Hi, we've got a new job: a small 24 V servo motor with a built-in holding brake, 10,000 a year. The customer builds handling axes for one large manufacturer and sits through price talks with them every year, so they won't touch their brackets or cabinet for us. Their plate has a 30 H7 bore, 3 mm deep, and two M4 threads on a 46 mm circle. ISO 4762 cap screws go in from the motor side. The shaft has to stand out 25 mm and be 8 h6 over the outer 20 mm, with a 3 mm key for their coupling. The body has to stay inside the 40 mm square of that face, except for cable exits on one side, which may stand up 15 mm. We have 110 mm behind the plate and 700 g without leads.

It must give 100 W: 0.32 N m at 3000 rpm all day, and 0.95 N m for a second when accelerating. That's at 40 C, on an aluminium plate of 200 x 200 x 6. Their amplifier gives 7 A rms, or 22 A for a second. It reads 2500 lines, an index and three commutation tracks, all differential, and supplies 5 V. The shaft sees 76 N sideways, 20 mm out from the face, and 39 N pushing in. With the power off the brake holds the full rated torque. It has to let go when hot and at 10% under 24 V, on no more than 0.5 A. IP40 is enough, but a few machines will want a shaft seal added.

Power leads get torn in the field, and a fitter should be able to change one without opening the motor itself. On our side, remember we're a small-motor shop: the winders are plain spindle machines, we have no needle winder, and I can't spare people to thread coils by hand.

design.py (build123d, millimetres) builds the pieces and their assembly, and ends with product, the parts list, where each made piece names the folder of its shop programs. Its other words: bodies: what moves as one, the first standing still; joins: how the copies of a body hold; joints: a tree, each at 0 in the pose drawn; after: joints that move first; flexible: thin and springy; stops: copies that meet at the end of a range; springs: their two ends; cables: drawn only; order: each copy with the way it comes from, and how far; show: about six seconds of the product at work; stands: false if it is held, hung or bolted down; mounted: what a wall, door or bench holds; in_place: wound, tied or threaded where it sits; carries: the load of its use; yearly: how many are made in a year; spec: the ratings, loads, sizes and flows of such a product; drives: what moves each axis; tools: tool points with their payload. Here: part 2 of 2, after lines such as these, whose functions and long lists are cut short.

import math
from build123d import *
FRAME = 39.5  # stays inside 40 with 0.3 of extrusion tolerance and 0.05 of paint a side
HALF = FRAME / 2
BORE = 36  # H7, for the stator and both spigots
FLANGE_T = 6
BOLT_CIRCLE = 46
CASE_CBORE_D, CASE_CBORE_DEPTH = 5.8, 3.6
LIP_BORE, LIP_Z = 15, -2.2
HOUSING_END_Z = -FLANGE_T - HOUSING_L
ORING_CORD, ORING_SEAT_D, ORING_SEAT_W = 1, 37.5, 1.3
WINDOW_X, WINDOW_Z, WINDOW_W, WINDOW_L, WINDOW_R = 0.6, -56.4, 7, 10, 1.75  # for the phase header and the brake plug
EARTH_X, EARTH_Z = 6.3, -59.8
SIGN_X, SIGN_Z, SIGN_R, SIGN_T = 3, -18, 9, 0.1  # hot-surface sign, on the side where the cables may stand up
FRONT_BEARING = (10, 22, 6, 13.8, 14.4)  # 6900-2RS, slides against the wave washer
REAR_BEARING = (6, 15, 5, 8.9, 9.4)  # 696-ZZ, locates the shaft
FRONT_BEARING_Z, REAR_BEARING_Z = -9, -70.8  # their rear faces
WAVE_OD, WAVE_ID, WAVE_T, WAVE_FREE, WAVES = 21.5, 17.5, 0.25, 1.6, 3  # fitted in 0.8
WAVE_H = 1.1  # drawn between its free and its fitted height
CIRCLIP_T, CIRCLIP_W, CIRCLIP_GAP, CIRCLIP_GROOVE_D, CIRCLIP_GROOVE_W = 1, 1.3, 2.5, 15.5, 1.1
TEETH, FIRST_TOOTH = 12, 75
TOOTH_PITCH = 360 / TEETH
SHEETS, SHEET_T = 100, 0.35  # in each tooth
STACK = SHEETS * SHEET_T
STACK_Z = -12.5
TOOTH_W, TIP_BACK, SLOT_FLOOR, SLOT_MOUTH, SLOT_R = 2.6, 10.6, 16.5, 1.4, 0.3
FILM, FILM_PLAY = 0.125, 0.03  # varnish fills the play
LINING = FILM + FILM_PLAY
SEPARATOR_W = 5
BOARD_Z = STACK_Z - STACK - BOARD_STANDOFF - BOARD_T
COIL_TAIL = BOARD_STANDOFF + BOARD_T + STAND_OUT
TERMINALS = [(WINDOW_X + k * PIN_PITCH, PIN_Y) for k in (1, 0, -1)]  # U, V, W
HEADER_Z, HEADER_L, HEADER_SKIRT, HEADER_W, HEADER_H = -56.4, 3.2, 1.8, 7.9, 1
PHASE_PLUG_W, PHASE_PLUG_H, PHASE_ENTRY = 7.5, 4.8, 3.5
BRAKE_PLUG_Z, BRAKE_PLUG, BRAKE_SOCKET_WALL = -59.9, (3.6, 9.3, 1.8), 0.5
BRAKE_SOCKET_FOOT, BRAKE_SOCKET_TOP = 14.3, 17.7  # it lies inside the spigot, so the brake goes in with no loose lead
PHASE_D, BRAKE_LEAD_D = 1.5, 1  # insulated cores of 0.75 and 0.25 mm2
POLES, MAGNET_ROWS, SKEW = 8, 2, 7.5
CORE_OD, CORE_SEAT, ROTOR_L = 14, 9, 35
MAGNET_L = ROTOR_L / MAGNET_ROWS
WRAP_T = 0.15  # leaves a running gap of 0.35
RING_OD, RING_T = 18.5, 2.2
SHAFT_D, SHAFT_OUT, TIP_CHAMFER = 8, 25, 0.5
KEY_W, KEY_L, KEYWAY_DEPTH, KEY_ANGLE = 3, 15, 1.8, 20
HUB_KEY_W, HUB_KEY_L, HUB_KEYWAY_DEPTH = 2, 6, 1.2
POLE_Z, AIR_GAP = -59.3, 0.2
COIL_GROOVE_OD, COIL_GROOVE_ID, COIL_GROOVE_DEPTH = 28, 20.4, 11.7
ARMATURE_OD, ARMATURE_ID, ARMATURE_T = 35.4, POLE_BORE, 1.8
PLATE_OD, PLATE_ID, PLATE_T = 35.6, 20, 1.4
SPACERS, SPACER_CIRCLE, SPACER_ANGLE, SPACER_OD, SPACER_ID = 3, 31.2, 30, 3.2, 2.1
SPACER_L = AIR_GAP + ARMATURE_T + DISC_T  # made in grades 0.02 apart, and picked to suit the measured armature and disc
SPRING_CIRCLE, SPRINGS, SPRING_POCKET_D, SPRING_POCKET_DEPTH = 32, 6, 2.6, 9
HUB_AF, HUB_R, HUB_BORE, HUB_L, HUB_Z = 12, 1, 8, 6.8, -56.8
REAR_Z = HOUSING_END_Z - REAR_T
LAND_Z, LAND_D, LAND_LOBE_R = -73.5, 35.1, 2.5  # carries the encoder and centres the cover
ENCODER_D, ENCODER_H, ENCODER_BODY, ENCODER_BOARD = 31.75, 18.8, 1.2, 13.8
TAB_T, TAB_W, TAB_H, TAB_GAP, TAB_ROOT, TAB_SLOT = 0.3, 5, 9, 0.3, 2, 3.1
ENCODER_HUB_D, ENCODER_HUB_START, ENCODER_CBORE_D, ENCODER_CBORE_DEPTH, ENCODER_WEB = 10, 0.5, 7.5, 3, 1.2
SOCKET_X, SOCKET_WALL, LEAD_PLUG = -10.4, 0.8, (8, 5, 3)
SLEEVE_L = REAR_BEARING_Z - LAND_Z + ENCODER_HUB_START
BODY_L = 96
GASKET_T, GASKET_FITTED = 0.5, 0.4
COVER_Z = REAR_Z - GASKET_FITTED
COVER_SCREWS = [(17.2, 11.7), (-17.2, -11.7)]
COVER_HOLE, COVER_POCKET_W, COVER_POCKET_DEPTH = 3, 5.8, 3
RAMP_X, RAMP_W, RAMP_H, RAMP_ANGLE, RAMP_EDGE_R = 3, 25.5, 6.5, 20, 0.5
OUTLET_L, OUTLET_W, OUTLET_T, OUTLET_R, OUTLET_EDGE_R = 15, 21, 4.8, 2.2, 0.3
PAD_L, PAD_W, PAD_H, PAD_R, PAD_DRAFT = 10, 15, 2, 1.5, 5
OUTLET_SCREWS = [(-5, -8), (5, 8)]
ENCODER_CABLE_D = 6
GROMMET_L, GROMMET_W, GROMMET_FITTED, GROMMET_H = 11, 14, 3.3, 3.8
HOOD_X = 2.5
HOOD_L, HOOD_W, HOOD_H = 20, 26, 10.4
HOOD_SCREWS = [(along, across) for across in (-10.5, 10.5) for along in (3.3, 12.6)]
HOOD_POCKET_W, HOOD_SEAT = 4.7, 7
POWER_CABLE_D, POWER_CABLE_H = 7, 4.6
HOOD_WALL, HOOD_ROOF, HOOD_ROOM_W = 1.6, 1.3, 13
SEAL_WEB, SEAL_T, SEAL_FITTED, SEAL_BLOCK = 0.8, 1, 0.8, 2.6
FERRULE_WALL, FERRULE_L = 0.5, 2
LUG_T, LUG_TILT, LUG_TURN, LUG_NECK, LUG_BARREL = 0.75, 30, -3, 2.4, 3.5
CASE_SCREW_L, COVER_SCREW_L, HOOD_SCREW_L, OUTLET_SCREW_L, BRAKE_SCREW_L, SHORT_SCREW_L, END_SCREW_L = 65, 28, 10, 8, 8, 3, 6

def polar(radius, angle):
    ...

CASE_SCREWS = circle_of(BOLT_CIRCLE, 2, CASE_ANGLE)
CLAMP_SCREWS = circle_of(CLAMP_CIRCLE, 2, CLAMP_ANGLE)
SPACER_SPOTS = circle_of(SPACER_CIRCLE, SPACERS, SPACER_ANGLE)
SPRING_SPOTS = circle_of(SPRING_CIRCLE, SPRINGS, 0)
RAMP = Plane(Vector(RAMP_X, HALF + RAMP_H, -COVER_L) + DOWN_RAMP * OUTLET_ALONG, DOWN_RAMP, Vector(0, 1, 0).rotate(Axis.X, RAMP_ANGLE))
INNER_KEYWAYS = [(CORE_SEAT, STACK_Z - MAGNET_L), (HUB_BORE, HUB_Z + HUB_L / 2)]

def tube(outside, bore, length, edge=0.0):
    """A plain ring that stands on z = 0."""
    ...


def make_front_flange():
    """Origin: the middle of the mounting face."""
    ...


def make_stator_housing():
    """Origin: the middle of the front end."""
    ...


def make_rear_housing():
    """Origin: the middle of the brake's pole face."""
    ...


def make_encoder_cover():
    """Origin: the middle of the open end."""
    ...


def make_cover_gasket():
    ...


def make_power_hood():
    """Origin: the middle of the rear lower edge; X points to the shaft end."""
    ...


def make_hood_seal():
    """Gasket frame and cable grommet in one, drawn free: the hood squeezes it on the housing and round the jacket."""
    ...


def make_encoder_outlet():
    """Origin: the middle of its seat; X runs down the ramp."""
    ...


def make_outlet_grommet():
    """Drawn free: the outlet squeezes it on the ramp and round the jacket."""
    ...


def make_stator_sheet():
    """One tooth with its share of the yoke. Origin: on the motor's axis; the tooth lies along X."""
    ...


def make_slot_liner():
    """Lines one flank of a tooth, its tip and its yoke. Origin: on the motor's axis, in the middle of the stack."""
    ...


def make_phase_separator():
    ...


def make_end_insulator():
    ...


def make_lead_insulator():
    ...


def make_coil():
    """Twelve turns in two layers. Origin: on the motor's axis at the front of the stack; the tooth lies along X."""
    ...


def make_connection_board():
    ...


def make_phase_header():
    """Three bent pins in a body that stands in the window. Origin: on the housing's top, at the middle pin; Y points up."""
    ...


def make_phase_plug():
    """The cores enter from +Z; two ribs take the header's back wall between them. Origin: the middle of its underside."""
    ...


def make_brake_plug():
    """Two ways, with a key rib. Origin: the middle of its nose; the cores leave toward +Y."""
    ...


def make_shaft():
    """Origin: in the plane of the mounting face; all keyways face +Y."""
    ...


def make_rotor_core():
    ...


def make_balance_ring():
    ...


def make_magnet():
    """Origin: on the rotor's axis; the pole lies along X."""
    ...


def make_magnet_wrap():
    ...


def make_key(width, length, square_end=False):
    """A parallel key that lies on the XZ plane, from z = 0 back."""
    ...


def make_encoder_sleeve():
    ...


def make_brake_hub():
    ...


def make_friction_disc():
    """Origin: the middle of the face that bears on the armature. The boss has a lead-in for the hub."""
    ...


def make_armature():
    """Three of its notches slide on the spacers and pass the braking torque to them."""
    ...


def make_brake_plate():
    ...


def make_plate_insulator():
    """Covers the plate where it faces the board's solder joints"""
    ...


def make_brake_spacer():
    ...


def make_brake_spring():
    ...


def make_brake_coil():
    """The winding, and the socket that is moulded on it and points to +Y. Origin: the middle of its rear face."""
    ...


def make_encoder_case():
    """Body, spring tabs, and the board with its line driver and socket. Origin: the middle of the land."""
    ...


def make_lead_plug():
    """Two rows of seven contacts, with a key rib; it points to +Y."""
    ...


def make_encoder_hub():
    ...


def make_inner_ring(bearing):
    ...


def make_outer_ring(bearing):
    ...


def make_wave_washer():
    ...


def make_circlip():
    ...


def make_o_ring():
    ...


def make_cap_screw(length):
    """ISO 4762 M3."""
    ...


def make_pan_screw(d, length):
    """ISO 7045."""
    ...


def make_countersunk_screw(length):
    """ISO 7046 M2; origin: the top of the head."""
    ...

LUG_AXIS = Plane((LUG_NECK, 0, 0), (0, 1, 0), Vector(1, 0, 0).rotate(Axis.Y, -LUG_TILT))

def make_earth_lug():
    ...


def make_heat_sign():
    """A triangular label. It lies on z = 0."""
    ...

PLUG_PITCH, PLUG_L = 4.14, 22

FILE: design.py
def make_cable_plug(columns, rows):
    """A crimp housing with keyed contact sleeves and a latch. It lies on z = 0; the cable enters at x = 0."""
    width, height = columns * PLUG_PITCH + 1.5, rows * PLUG_PITCH + 1.5
    with BuildPart() as plug:
        Box(PLUG_L / 2, width, height, align=(Align.MIN, Align.CENTER, Align.MIN))
        fillet(plug.edges().filter_by(Axis.X), 0.8)
        with BuildSketch(Plane((PLUG_L / 2, 0, height / 2), (0, 1, 0), (1, 0, 0))):
            with GridLocations(PLUG_PITCH, PLUG_PITCH, columns, rows):
                Circle(1.8)
            with Locations(((columns - 1) * PLUG_PITCH / 2, (rows - 1) * PLUG_PITCH / 2)):
                Rectangle(3.7, 3.7)
            with GridLocations(PLUG_PITCH, PLUG_PITCH, columns, rows):
                Circle(1.1, mode=Mode.SUBTRACT)
        extrude(amount=PLUG_L / 2)
        with BuildSketch(Plane.XZ):
            with Locations((4, height)):
                Polygon((0, 0), (3, 0), (3, 1.5), (12, 1.5), (12, 0.5), (14, 1.5), (14, 2.5), (0, 2.5), align=None)
        extrude(amount=2, both=True)
    return plug.part


# ---------------------------------------------------------------- Places in the product
MOTOR = Location(Plane((0, 0, HALF), (0, 1, 0), (1, 0, 0)))
HOOD = Pos(HOUSING_END_Z, HOOD_X, FRAME)
OUTLET = MOTOR * Pos(0, 0, COVER_Z) * RAMP.location
LUG = Pos(EARTH_Z, EARTH_X, FRAME) * Rot(0, 0, LUG_TURN)
POWER_PLUG = Pos(-119, 25, 0) * Rot(0, 0, -90)
ENCODER_PLUG = Pos(-143, -17, 0) * Rot(0, 0, 180)
PHASE_PLUG = MOTOR * Pos(WINDOW_X, HALF + HEADER_H, HEADER_Z)
BRAKE_PLUG_PLACE = MOTOR * Pos(0, BRAKE_SOCKET_FOOT + BRAKE_SOCKET_WALL, BRAKE_PLUG_Z)
BACKWARD = Rot(180, 0, 0)
END_FOR_END = Rot(0, 180, 0)
ARMATURE_Z = POLE_Z + AIR_GAP
PLATE_Z = POLE_Z + SPACER_L
END_SCREW_Z = LAND_Z - ENCODER_H + ENCODER_CBORE_DEPTH
LEAD_PLUG_Z = LAND_Z - ENCODER_BOARD - SOCKET_WALL - LEAD_PLUG[2] / 2
JACKET_END = HOOD_L - HOOD_WALL - SEAL_BLOCK - FERRULE_L
TOOTH_ANGLES = [FIRST_TOOTH + k * TOOTH_PITCH for k in range(TEETH)]
SLOT_ANGLES = [angle + TOOTH_PITCH / 2 for angle in TOOTH_ANGLES]


def at(z, spot=(0, 0), turn=0):
    """A place in the motor: along the axis, across it, and turned about its own Z."""
    return MOTOR * Pos(*spot, z) * Rot(0, 0, turn)


def point(place, x=0, y=0, z=0):
    return list((place * Pos(x, y, z)).position)


def way(place, x, y, z):
    return list((place * Pos(x, y, z)).position - place.position)


if __name__ == "__main__":
    sheet, liner, separator, coil = make_stator_sheet(), make_slot_liner(), make_phase_separator(), make_coil()
    insulator, lead_insulator = make_end_insulator(), make_lead_insulator()
    core, magnet, balance_ring, inner_key = make_rotor_core(), make_magnet(), make_balance_ring(), make_key(HUB_KEY_W, HUB_KEY_L)
    spacer, spring, o_ring = make_brake_spacer(), make_brake_spring(), make_o_ring()
    case_screw, cover_screw = make_cap_screw(CASE_SCREW_L), make_pan_screw(2.5, COVER_SCREW_L)
    hood_screw, short_screw = make_pan_screw(2, HOOD_SCREW_L), make_pan_screw(2, SHORT_SCREW_L)
    outlet_screw, brake_screw = make_countersunk_screw(OUTLET_SCREW_L), make_countersunk_screw(BRAKE_SCREW_L)
    assembly = Compound(children=[
        at(0) * make_front_flange(),  # Front flange-1
        at(-FLANGE_T) * make_stator_housing(),  # Stator housing-1
        at(POLE_Z) * make_rear_housing(),  # Rear housing-1
        at(COVER_Z) * make_encoder_cover(),  # Encoder cover-1
        at(REAR_Z - GASKET_T) * make_cover_gasket(),  # Cover gasket-1
        *[at(z) * o_ring for z in (-FLANGE_T - ORING_SEAT_W / 2, HOUSING_END_Z + ORING_SEAT_W / 2)],  # Case seal
        *[at(-CASE_CBORE_DEPTH, spot) * case_screw for spot in CASE_SCREWS],  # Case screw
        *[at(COVER_POCKET_DEPTH - BODY_L, spot) * BACKWARD * cover_screw for spot in COVER_SCREWS],  # Cover screw
        *[at(STACK_Z - (k + 1) * SHEET_T, turn=a) * sheet for a in TOOTH_ANGLES for k in range(SHEETS)],  # Stator sheet
        *[at(STACK_Z - STACK / 2, turn=a) * Rot(flank, 0, 0) * liner for a in TOOTH_ANGLES for flank in (0, 180)],  # Slot liner
        *[at(STACK_Z - STACK / 2, turn=a) * Location((SLOT_FLOOR - LINING - FILM_PLAY - SEPARATOR_W / 2, FILM / 2, 0), (90, 0, 0)) * separator for a in SLOT_ANGLES],  # Phase separator
        *[at(STACK_Z, turn=a) * insulator for a in TOOTH_ANGLES],  # End insulator
        *[at(STACK_Z - STACK, turn=a) * BACKWARD * lead_insulator for a in TOOTH_ANGLES],  # Lead insulator
        *[at(STACK_Z, turn=a) * coil for a in TOOTH_ANGLES],  # Stator coil
        at(BOARD_Z) * make_connection_board(),  # Connection board-1
        at(HEADER_Z, (WINDOW_X, HALF)) * make_phase_header(),  # Phase header-1
        at(0, turn=KEY_ANGLE) * make_shaft(),  # Shaft-1
        at(SHAFT_OUT, turn=KEY_ANGLE) * Pos(0, SHAFT_D / 2 - KEYWAY_DEPTH) * make_key(KEY_W, KEY_L, square_end=True),  # Shaft key-1
        at(STACK_Z - MAGNET_L, turn=KEY_ANGLE) * core,  # Rotor core-1
        at(STACK_Z - MAGNET_L, turn=KEY_ANGLE) * END_FOR_END * core,  # Rotor core-2
        *[at(STACK_Z - (row + 1) * MAGNET_L, turn=KEY_ANGLE + SKEW / 2 - row * SKEW + k * 360 / POLES) * magnet for row in range(MAGNET_ROWS) for k in range(POLES)],  # Rotor magnet
        at(STACK_Z - ROTOR_L) * make_magnet_wrap(),  # Magnet wrap-1
        *[at(z) * balance_ring for z in (STACK_Z, STACK_Z - ROTOR_L - RING_T)],  # Balance ring
        at(FRONT_BEARING_Z) * make_inner_ring(FRONT_BEARING),  # Front bearing inner-1
        at(FRONT_BEARING_Z) * make_outer_ring(FRONT_BEARING),  # Front bearing outer-1
        at((LIP_Z + FRONT_BEARING_Z + FRONT_BEARING[2] - WAVE_H) / 2) * make_wave_washer(),  # Wave washer-1
        at(REAR_BEARING_Z) * make_inner_ring(REAR_BEARING),  # Rear bearing inner-1
        at(REAR_BEARING_Z) * make_outer_ring(REAR_BEARING),  # Rear bearing outer-1
        at(REAR_BEARING_Z - CIRCLIP_T) * make_circlip(),  # Circlip-1
        at(HUB_Z, turn=KEY_ANGLE) * make_brake_hub(),  # Brake hub-1
        *[at(z + HUB_KEY_L / 2, turn=KEY_ANGLE) * Pos(0, seat / 2 - HUB_KEYWAY_DEPTH) * inner_key for seat, z in INNER_KEYWAYS],  # Hub key
        at(POLE_Z - COIL_GROOVE_DEPTH) * make_brake_coil(),  # Brake coil-1
        *[at(POLE_Z - SPRING_POCKET_DEPTH, spot) * spring for spot in SPRING_SPOTS],  # Brake spring
        at(ARMATURE_Z) * make_armature(),  # Armature-1
        at(ARMATURE_Z + ARMATURE_T, turn=KEY_ANGLE) * make_friction_disc(),  # Friction disc-1
        *[at(POLE_Z, spot) * spacer for spot in SPACER_SPOTS],  # Brake spacer
        at(PLATE_Z) * make_brake_plate(),  # Brake plate-1
        *[at(PLATE_Z + PLATE_T, spot) * brake_screw for spot in SPACER_SPOTS],  # Brake screw
        at(PLATE_Z + PLATE_T) * make_plate_insulator(),  # Plate insulator-1
        at(REAR_BEARING_Z - SLEEVE_L) * make_encoder_sleeve(),  # Encoder sleeve-1
        at(LAND_Z) * make_encoder_case(),  # Encoder case-1
        at(LAND_Z) * make_encoder_hub(),  # Encoder hub-1
        at(END_SCREW_Z) * BACKWARD * make_cap_screw(END_SCREW_L),  # End screw-1
        *[at(LAND_Z - TAB_T, spot) * BACKWARD * short_screw for spot in CLAMP_SCREWS],  # Clamp screw
        at(LEAD_PLUG_Z, (SOCKET_X, 0)) * make_lead_plug(),  # Lead plug-1
        OUTLET * make_encoder_outlet(),  # Encoder outlet-1
        OUTLET * Pos(0, 0, GROMMET_FITTED - GROMMET_H) * make_outlet_grommet(),  # Outlet grommet-1
        OUTLET * Pos(0, 0, GROMMET_FITTED - GROMMET_H - FERRULE_L) * tube(ENCODER_CABLE_D + 2 * FERRULE_WALL, ENCODER_CABLE_D, FERRULE_L),  # Encoder cable ferrule-1
        *[OUTLET * Pos(x, y, OUTLET_T) * outlet_screw for x, y in OUTLET_SCREWS],  # Outlet screw
        HOOD * make_power_hood(),  # Power hood-1
        HOOD * make_hood_seal(),  # Hood seal-1
        HOOD * Location((JACKET_END, 0, POWER_CABLE_H), (0, 90, 0)) * tube(POWER_CABLE_D + 2 * FERRULE_WALL, POWER_CABLE_D, FERRULE_L),  # Power cable ferrule-1
        *[HOOD * Pos(x, y, HOOD_SEAT) * hood_screw for x, y in HOOD_SCREWS],  # Hood screw
        PHASE_PLUG * make_phase_plug(),  # Phase plug-1
        BRAKE_PLUG_PLACE * make_brake_plug(),  # Brake plug-1
        LUG * make_earth_lug(),  # Earth lug-1
        LUG * Pos(0, 0, LUG_T) * short_screw,  # Earth screw-1
        Pos(SIGN_Z, SIGN_X, FRAME) * make_heat_sign(),  # Heat sign-1
        POWER_PLUG * make_cable_plug(2, 3),  # Power plug-1
        ENCODER_PLUG * make_cable_plug(3, 5),  # Encoder plug-1
    ])


# ---------------------------------------------------------------- The product
def copies(name, count):
    return [f"{name}-{k + 1}" for k in range(count)]


def put(names, come_from, travel):
    return {"put": [names] if isinstance(names, str) else names, "from": come_from, "travel": travel}


def made(folder, material, finish, **more):
    return {"folder": folder, "material": material, "finish": finish, **more}


def countersunk(length, finish):
    return {"bought": f"countersunk screw ISO 7046 M2x{length}, cross recess", "material": "steel", "finish": finish,
            "threads": [{"male": True, "d": 2, "pitch": 0.4, "from": [0, 0, -1.2], "to": [0, 0, -length]}]}


def lead(d, finish, *points):
    return {"d": d, "finish": finish, "through": [["frame", list(p), list(direction)] for p, direction in points]}


def along_jacket(across, up, column, row):
    """A core's way inside the power cable's jacket, to its contact in the power plug."""
    places = [Plane(p, direction, Vector(direction).cross(Vector(ABOVE).cross(Vector(direction)))).location for p, direction in POWER_WAY[1:]]
    contact = point(POWER_PLUG, PLUG_L / 4, column * PLUG_PITCH / 2, POWER_PLUG_MIDDLE + row * PLUG_PITCH)
    return [*[(point(place, 0, across, up), way(place, 1, 0, 0)) for place in places], (contact, POWER_WAY[-1][1])]


def wound_tooth(k):
    """A tooth is stacked, lined and capped, and wound on a spindle with both its flanks free."""
    first, *others = TOOTH_SHEETS[k]
    return {"group": f"tooth {k + 1}", "steps": [
        {"put": [first]},
        *[put(name, BACK, 1) for name in others],
        put(LINER_COPIES[2 * k:2 * k + 2], BACK, STACK + 1),
        put(f"End insulator-{k + 1}", FRONT, 10),
        put(f"Lead insulator-{k + 1}", BACK, 10),
        {"put": [f"Stator coil-{k + 1}"], "in_place": "wound"},
    ]}


FRONT, BACK, ABOVE, BELOW = [1, 0, 0], [-1, 0, 0], [0, 0, 1], [0, 0, -1]
OFF_RAMP = way(OUTLET, 0, 0, 1)
OFF_KEYWAY = way(at(0, turn=KEY_ANGLE), 0, 1, 0)
SHEET_COPIES = copies("Stator sheet", TEETH * SHEETS)
TOOTH_SHEETS = [SHEET_COPIES[k * SHEETS:(k + 1) * SHEETS] for k in range(TEETH)]
LINER_COPIES = copies("Slot liner", 2 * TEETH)
MAGNET_COPIES = copies("Rotor magnet", POLES * MAGNET_ROWS)
ENCODER = "hollow-shaft optical encoder with spring tabs, 2500 lines with index and 8-pole commutation, line driver, 5 V 0.5 W, to 120 C"
BUNDLE_D = 3
POWER_PLUG_MIDDLE = 7
POWER_WAY = [*[(point(HOOD, along, 0, POWER_CABLE_H), FRONT) for along in (JACKET_END, JACKET_END + FERRULE_L, HOOD_L + 1)],
             ((-30, 10, 44), (0.5, 1, 0)), ((-31, 22, 43.5), (-0.45, 1, -0.2)), ((-43, 36, 34), (-0.7, 0.55, -0.5)), ((-95, 58, 5), BACK),
             (point(POWER_PLUG, 0, 0, POWER_PLUG_MIDDLE), way(POWER_PLUG, 1, 0, 0))]
# Each core's place in the jacket, across and up, and its column and row in the power plug
PHASE_CORES = {"red": (0.4, -1.6, 1, -1), "blue": (-1.2, -1.2, -1, -1), "black": (-1.7, 0.3, -1, 0)}  # U, V, W
EARTH_CORE = (1.6, -0.4, 1, 0)
BRAKE_CORES = [(-0.4, 1.7, -1, 1), (0.8, 1.5, 1, 1)]
BRAKE_CORE_BEND = 3.5  # over the phase plug
DOWN_THE_CABLE = [[0, 0, 10], [25, 0, 0]]  # hood and seal ride on the cable, and are slid down over the plugs
LOOP_R, LOOP_Z = 12.5, -90.5
SCREW_SEATS = [("Case screw", 2, "Rear housing-1"), ("Brake screw", SPACERS, "Rear housing-1"), ("Clamp screw", 2, "Rear housing-1"), ("Cover screw", 2, "Rear housing-1"),
               ("Hood screw", 4, "Stator housing-1"), ("Outlet screw", 2, "Encoder cover-1"), ("End screw", 1, "Shaft-1")]

product = {
    "name": "Brushless servo motor with brake, 40 mm frame, 100 W, 24 V",
    "yearly": 10000,
    "pieces": {
        "Front flange": made("front_flange", "aluminium A380", "aluminium"),
        "Stator housing": made("stator_housing", "aluminium 6063-T6", "black paint"),
        "Rear housing": made("rear_housing", "sintered steel", "black paint"),  # a soft magnetic iron powder, which the sintering furnace also anneals
        "Encoder cover": made("encoder_cover", "aluminium A380", "black paint"),
        "Cover gasket": made("cover_gasket", "rubber NBR", "black rubber"),
        "Power hood": made("power_hood", "PA6-GF30 V0", "black plastic"),
        "Hood seal": made("hood_seal", "rubber NBR", "black rubber"),
        "Encoder outlet": made("encoder_outlet", "PA6-GF30 V0", "black plastic"),
        "Outlet grommet": made("outlet_grommet", "rubber NBR", "black rubber"),
        "Stator sheet": made("stator_sheet", "electrical steel M270-35A", "steel"),  # the strip comes with an insulating bonding varnish on both faces
        "Slot liner": made("slot_liner", "PET", "#e8e2cf plastic", flexible=True),  # film that springs open in the slot
        "Phase separator": made("phase_separator", "PET", "#e8e2cf plastic", flexible=True),
        "End insulator": made("end_insulator", "PBT-GF30 V0", "white plastic"),
        "Lead insulator": made("lead_insulator", "PBT-GF30 V0", "white plastic"),
        "Stator coil": made("stator_coil", "copper", "copper", flexible=True),  # enamelled winding wire
        "Connection board": made("connection_board", "FR4", "green"),
        "Shaft": made("shaft", "steel C45", "steel"),
        "Rotor core": made("rotor_core", "sintered steel", "steel"),
        "Balance ring": made("balance_ring", "brass C360", "brass"),
        "Brake hub": made("brake_hub", "sintered steel", "steel"),
        "Friction disc": made("friction_disc", "bakelite", "#5a4632 plastic"),  # a phenolic friction compound
        "Armature": made("armature", "steel DC01", "blackened steel"),
        "Brake plate": made("brake_plate", "steel DC01", "blackened steel"),
        "Plate insulator": made("plate_insulator", "PET", "#e8e2cf plastic", flexible=True),
        "Brake spacer": made("brake_spacer", "stainless steel 303", "stainless steel"),
        "Brake spring": made("brake_spring", "spring steel", "steel"),
        "Encoder sleeve": made("encoder_sleeve", "stainless steel 303", "stainless steel"),
        "Rotor magnet": {"bought": "NdFeB arc magnet N48SH, nickel plated", "material": "neodymium", "finish": "nickel", "grams": 1.5},
        "Magnet wrap": {"bought": f"resin-impregnated glass banding tape {WRAP_T}", "material": "glass fibre", "finish": "#c9b36a plastic", "grams": 0.6},
        "Brake coil": {"bought": "potted brake coil 24 V 8 W, class F, with keyed 2-way socket", "material": "copper", "finish": "copper", "grams": 18},
        "Encoder case": {"bought": ENCODER, "material": "aluminium", "finish": "aluminium", "grams": 37},
        "Encoder hub": {"bought": ENCODER, "material": "brass", "finish": "brass", "grams": 8},
        "Front bearing inner": {"bought": "BEARING 6900", "finish": "blackened steel"},
        "Front bearing outer": {"bought": "BEARING 6900", "finish": "blackened steel"},
        "Rear bearing inner": {"bought": "BEARING 696"},
        "Rear bearing outer": {"bought": "BEARING 696"},
        "Wave washer": {"bought": f"wave spring washer for a 22 mm bearing seat, free height {WAVE_FREE}, 30 N fitted", "material": "spring steel", "finish": "blackened steel", "flexible": True},
        "Circlip": {"bought": "internal circlip without lugs, snap ring SB 15x1", "material": "spring steel", "finish": "blackened steel", "flexible": True},
        "Case seal": {"bought": f"ORING {BORE}x{ORING_CORD}", "material": "rubber NBR"},
        "Shaft key": {"bought": f"parallel key DIN 6885 {KEY_W}x{KEY_W}x{KEY_L}, one end round", "material": "steel", "finish": "steel"},
        "Hub key": {"bought": f"parallel key DIN 6885 A {HUB_KEY_W}x{HUB_KEY_W}x{HUB_KEY_L}", "material": "steel", "finish": "steel"},
        "Case screw": {"bought": f"ISO4762 M3x{CASE_SCREW_L}", "finish": "blackened steel"},
        "Cover screw": {"bought": f"ISO7045 M2.5x{COVER_SCREW_L}"},
        "Hood screw": {"bought": f"ISO7045 M2x{HOOD_SCREW_L}"},
        "Clamp screw": {"bought": f"ISO7045 M2x{SHORT_SCREW_L}"},
        "Earth screw": {"bought": f"ISO7045 M2x{SHORT_SCREW_L}"},
        "End screw": {"bought": f"ISO4762 M3x{END_SCREW_L}"},
        "Outlet screw": countersunk(OUTLET_SCREW_L, "blackened steel"),
        "Brake screw": countersunk(BRAKE_SCREW_L, "stainless steel"),
        "Earth lug": {"bought": "toothed locking ring terminal M2 for 0.75 mm2", "material": "copper", "finish": "tin"},
        "Heat sign": {"bought": "self-adhesive polyester label, hot-surface warning triangle", "material": "PET", "finish": "yellow plastic"},
        "Power cable ferrule": {"bought": "crimp ferrule for 7 mm cable, strain relief", "material": "brass", "finish": "brass"},
        "Encoder cable ferrule": {"bought": "crimp ferrule for 6 mm cable, strain relief", "material": "brass", "finish": "brass"},
        "Lead plug": {"bought": "keyed wire-to-board plug, 2 x 7 ways, 1 mm pitch", "material": "PA6", "finish": "white plastic", "grams": 0.3},
        "Phase header": {"bought": "right-angle friction-lock pin header, 3 ways, 2.5 mm pitch, 8 A (20 A for 1 s)", "material": "PA6-GF30 V0", "finish": "white plastic", "grams": 0.4},
        "Phase plug": {"bought": "keyed side-entry plug, 3 ways, 2.5 mm pitch, 8 A (20 A for 1 s)", "material": "PA6-GF30 V0", "finish": "white plastic", "grams": 0.4},
        "Brake plug": {"bought": "keyed crimp plug, 2 ways, 1.8 mm pitch, 2 A", "material": "PA6-GF30 V0", "finish": "white plastic", "grams": 0.1},
        "Power plug": {"bought": "keyed cable plug, 6 ways, 4.14 mm pitch, 9 A (20 A for 1 s)", "material": "PA6", "finish": "white plastic", "grams": 4},
        "Encoder plug": {"bought": "keyed cable plug, 15 ways, 4.14 mm pitch", "material": "PA6", "finish": "white plastic", "grams": 8},
    },
    "bodies": {
        "frame": ["Stator housing-1"],
        "rotor": ["Shaft-1", "Shaft key-1", *copies("Rotor core", MAGNET_ROWS), *MAGNET_COPIES, "Magnet wrap-1", *copies("Balance ring", 2),
                  "Front bearing inner-1", "Rear bearing inner-1", "Brake hub-1", *copies("Hub key", 2),
                  "Friction disc-1",  # it also floats along the hub when the brake is open
                  "Encoder sleeve-1", "Encoder hub-1", "End screw-1"],
        "armature": ["Armature-1"],
    },
    "joins": [
        *[[a, b, "glue"] for stack in TOOTH_SHEETS for a, b in zip(stack, stack[1:])],  # bonded under pressure
        *[[name, "Stator housing-1", "glue"] for stack in TOOTH_SHEETS for name in stack[:-2]],  # the last two of each tooth are held by their neighbours
        # The wound stator is dipped in varnish and baked
        *[[f"End insulator-{k + 1}", stack[0], "glue"] for k, stack in enumerate(TOOTH_SHEETS)],
        *[[f"Lead insulator-{k + 1}", stack[-1], "glue"] for k, stack in enumerate(TOOTH_SHEETS)],
        *[[LINER_COPIES[2 * k], f"Phase separator-{k + 1}", "glue"] for k in range(TEETH)],
        *[[f"Stator coil-{k // 2 + 1}", name, "glue"] for k, name in enumerate(LINER_COPIES)],
        *[[name, "Connection board-1", "solder"] for name in (*copies("Stator coil", TEETH), "Phase header-1")],
        *[[name, "Shaft-1", "press"] for name in (*copies("Balance ring", 2), "Front bearing inner-1", "Rear bearing inner-1")],
        *[[name, "Shaft-1", "glue"] for name in (*copies("Rotor core", MAGNET_ROWS), "Brake hub-1")],
        ["Shaft key-1", "Shaft-1", "press"],  # tight in a P9 keyway, drawn size on size
        *[[name, f"Rotor core-{k // POLES + 1}", "glue"] for k, name in enumerate(MAGNET_COPIES)],
        *[["Magnet wrap-1", name, "glue"] for name in MAGNET_COPIES],
        ["Brake coil-1", "Rear housing-1", "glue"],
        ["Rear bearing outer-1", "Rear housing-1", "glue"],  # retaining compound for 175 C; the snap ring backs it up
        ["Plate insulator-1", "Brake plate-1", "glue"],  # self-adhesive
        ["Heat sign-1", "Stator housing-1", "glue"],  # self-adhesive
        *[[screw, seat, "glue"] for name, count, seat in SCREW_SEATS for screw in copies(name, count)],  # thread locker; it also seals the hood's two through holes
        # Friction locks that pull out by hand
        ["Lead plug-1", "Encoder case-1", "press"],
        ["Phase plug-1", "Phase header-1", "press"],
        ["Brake plug-1", "Brake coil-1", "press"],
    ],
    "joints": [
        {"name": "shaft", "type": "hinge", "on": "frame", "moves": "rotor", "at": point(at(0)), "axis": FRONT, "after": {"brake release": AIR_GAP}},
        {"name": "brake release", "type": "slide", "on": "frame", "moves": "armature", "at": point(at(ARMATURE_Z)), "axis": BACK, "range": [0, AIR_GAP]},
    ],
    "stops": [
        {"joint": "brake release", "at": 0, "between": ["Armature-1", "Friction disc-1"]},
        {"joint": "brake release", "at": AIR_GAP, "between": ["Armature-1", "Rear housing-1"]},
    ],
    "springs": [{"copy": f"Brake spring-{k + 1}", "from": ["frame", point(at(POLE_Z - SPRING_POCKET_DEPTH, spot))], "to": ["armature", point(at(ARMATURE_Z, spot))]}
                for k, spot in enumerate(SPRING_SPOTS)],
    "drives": [{"joint": "shaft", "by": ["Stator coil-1", "Rotor magnet-1"], "rated": 0.32, "peak": 0.95, "speed": 18000, "brake": True}],
    "tools": [{"on": "Shaft-1", "at": point(at(SHAFT_OUT)), "payload_kg": 7.7}],
    # Rails, all from the amplifier in the machine's cabinet, whose stop circuit cuts the phases and the brake:
    #   phases U, V, W   24 V bridge, 6.2 A rated, 19 A for 1 s   power plug 1-3 > 0.75 mm2 cores > phase plug > header J1 on the connection board > coils > star
    #   earth                                                     power plug 4 > 0.75 mm2 core > lug on bare housing metal
    #   brake            24 V, 0.33 A, from the brake output      power plug 5, 6 > 0.25 mm2 cores > brake plug > socket on the brake coil
    #   encoder          5 V, 0.1 A; A, B, Z, U, V, W pairs       encoder plug 1-14, screen 15 > lead plug > socket on the encoder
    "cables": [
        lead(POWER_CABLE_D, "black rubber", *POWER_WAY),  # the jacket round the six insulated cores below
        lead(ENCODER_CABLE_D, "black rubber", (point(OUTLET, 0, 0, -2.5), OFF_RAMP), (point(OUTLET, 0, 0, OUTLET_T + PAD_H + 6), OFF_RAMP),
             ((-79.5, 3, 63), ABOVE), ((-99, -6, 85), (-0.85, -0.5, 0)), ((-120, -16, 64), (-0.1, -0.05, -1)), ((-123, -17, 31), (-0.1, 0, -1)),
             (point(ENCODER_PLUG, 0, 0, 11), way(ENCODER_PLUG, 1, 0, 0))),
        # The encoder's cores lie in a loop round the hub, so that the cover can be drawn back to reach their plug
        lead(BUNDLE_D, "grey plastic", (point(at(LEAD_PLUG_Z, (SOCKET_X, -LEAD_PLUG[1] / 2))), BELOW),
             *[(point(at(LOOP_Z, polar(LOOP_R, a))), way(MOTOR, *polar(1, a + 90), 0)) for a in (270, 330, 30)],
             (point(at(LEAD_PLUG_Z + 1, (RAMP_X + 2, 16))), (0.5, -0.3, 0.8)), (point(OUTLET, 0, 0, -2.5), OFF_RAMP)),
        *[lead(PHASE_D, f"{colour} plastic", (point(PHASE_PLUG, x - WINDOW_X, PHASE_ENTRY, 0), FRONT), *along_jacket(*core))
          for (x, _), (colour, core) in zip(TERMINALS, PHASE_CORES.items())],
        lead(PHASE_D, "green plastic", (point(LUG * LUG_AXIS.location, 0, 1.15, 1.3), way(LUG * LUG_AXIS.location, 0, 0, 1)), *along_jacket(*EARTH_CORE)),
        *[lead(BRAKE_LEAD_D, "yellow plastic", (point(BRAKE_PLUG_PLACE, side, BRAKE_PLUG[1]), ABOVE),
               (point(BRAKE_PLUG_PLACE, side + 0.7, BRAKE_PLUG[1] + BRAKE_CORE_BEND, BRAKE_CORE_BEND), (1, 0.3, 0)), *along_jacket(*core))
          for side, core in zip((-BRAKE_PLUG[0] / 4, BRAKE_PLUG[0] / 4), BRAKE_CORES)],
    ],
    "order": [
        {"group": "rotor", "steps": [
            {"put": ["Shaft-1"]},
            put("Balance ring-1", BACK, 85),
            put("Hub key-1", OFF_KEYWAY, 15),
            put("Rotor core-1", BACK, 85),
            put("Rotor core-2", BACK, 65),
            put(MAGNET_COPIES[:POLES], BACK, 85),
            put(MAGNET_COPIES[POLES:], BACK, 65),
            put("Balance ring-2", BACK, 50),
            {"put": ["Magnet wrap-1"], "in_place": "wound"},
            put("Hub key-2", OFF_KEYWAY, 15),
            put("Brake hub-1", BACK, 40),
        ]},
        # Built poles up, in the open
        {"group": "brake", "steps": [
            {"put": ["Rear housing-1"]},
            put("Brake coil-1", FRONT, 15),
            put(copies("Brake spring", SPRINGS), FRONT, 15),
            put("Armature-1", FRONT, 10),  # pushed home, and held there by the powered coil until the plate is screwed down
            put(copies("Brake spacer", SPACERS), FRONT, 10),
            put("Friction disc-1", FRONT, 10),
            put("@rotor", FRONT, 40),  # the hub enters the loose disc in plain sight; nothing is pressed
            put(["Rear bearing inner-1", "Rear bearing outer-1"], BACK, 25),  # pressed by its inner ring, with the shaft's tip backed up; the outer ring cures against its shoulder
            put("Circlip-1", BACK, 25),
            put("Brake plate-1", FRONT, 85),
            put(copies("Brake screw", SPACERS), FRONT, 15),
            put("Plate insulator-1", FRONT, 85),
        ]},
        *[wound_tooth(k) for k in range(TEETH)],
        {"put": ["@tooth 1"]},
        *[put(f"@tooth {k + 1}", BACK, 50) for k in range(1, TEETH)],  # round a mandrel of the bore's size
        put(copies("Phase separator", TEETH), BACK, STACK + COIL_TAIL + 1),
        put("Connection board-1", BACK, 10),
        put("Stator housing-1", FRONT, 60),  # warmed, with its window over the board's terminal holes
        {"put": ["Phase header-1"], "path": [[-2, 0, 0], [0, 0, 15]]},  # in through the window, and soldered from the open rear end
        put("Case seal-2", BACK, 10),
        put("@brake", BACK, 90),  # a guide rod on the shaft's end hole keeps the magnets off the teeth
        put(["Front bearing inner-1", "Front bearing outer-1"], FRONT, 40),  # pressed by its inner ring, with the shaft's tail backed up
        put("Case seal-1", FRONT, 40),
        put("Wave washer-1", FRONT, 35),
        put("Front flange-1", FRONT, 40),
        put(copies("Case screw", 2), FRONT, 75),
        put("Encoder sleeve-1", BACK, 25),
        put(["Encoder case-1", "Encoder hub-1"], BACK, 25),
        put("End screw-1", BACK, 15),  # with the hub turned to the rotor's poles; the tabs' slots trim the last degree
        put(copies("Clamp screw", 2), BACK, 30),
        put("Lead plug-1", BELOW, 20),
        put("Cover gasket-1", BACK, 30),
        put("Encoder cover-1", BACK, 30),
        put(copies("Cover screw", 2), BACK, 35),
        put("Encoder cable ferrule-1", OFF_RAMP, 15),
        put("Outlet grommet-1", OFF_RAMP, 15),
        put("Encoder outlet-1", OFF_RAMP, 15),
        put(copies("Outlet screw", 2), OFF_RAMP, 15),
        put("Heat sign-1", ABOVE, 15),
        # The power lead comes ready made, with hood, seal and ferrule threaded on before its ends were crimped
        put("Brake plug-1", ABOVE, 15),
        put("Phase plug-1", ABOVE, 15),
        put("Earth lug-1", ABOVE, 15),
        put("Earth screw-1", ABOVE, 15),
        put("Power cable ferrule-1", ABOVE, 15),
        {"put": ["Hood seal-1"], "path": DOWN_THE_CABLE},
        {"put": ["Power hood-1"], "path": DOWN_THE_CABLE},
        put(copies("Hood screw", 4), ABOVE, 15),
        put("Shaft key-1", OFF_KEYWAY, 10),
        put(["Power plug-1", "Encoder plug-1"], ABOVE, 20),
    ],
    "show": [
        {"move": {"brake release": AIR_GAP}, "seconds": 0.4},
        {"move": {"shaft": 90}, "seconds": 0.8},
        {"move": {"shaft": -180}, "seconds": 1.2},
        {"move": {"shaft": 1080}, "seconds": 3.2},
        {"move": {"brake release": 0}, "seconds": 0.4},
    ],
    "carries": [{"on": ["Shaft-1"], "newtons": 76}],
    "stands": False,
    "mounted": ["Front flange-1"],
    "spec": {
        "grams": 600,
        "volts": 24, "watts": 100, "ip": 40,
        "mates": [["Front flange-1", f"PCD {BOLT_CIRCLE}"]],
        "loads": [{"on": "Shaft-1", "newtons": 76, "way": [0, 0, -1], "at": point(at(SHAFT_OUT - 5))},
                  {"on": "Shaft-1", "newtons": 39, "way": BACK, "at": point(at(SHAFT_OUT))},
                  {"joint": "shaft", "newton_metres": 0.95}],
    },
}
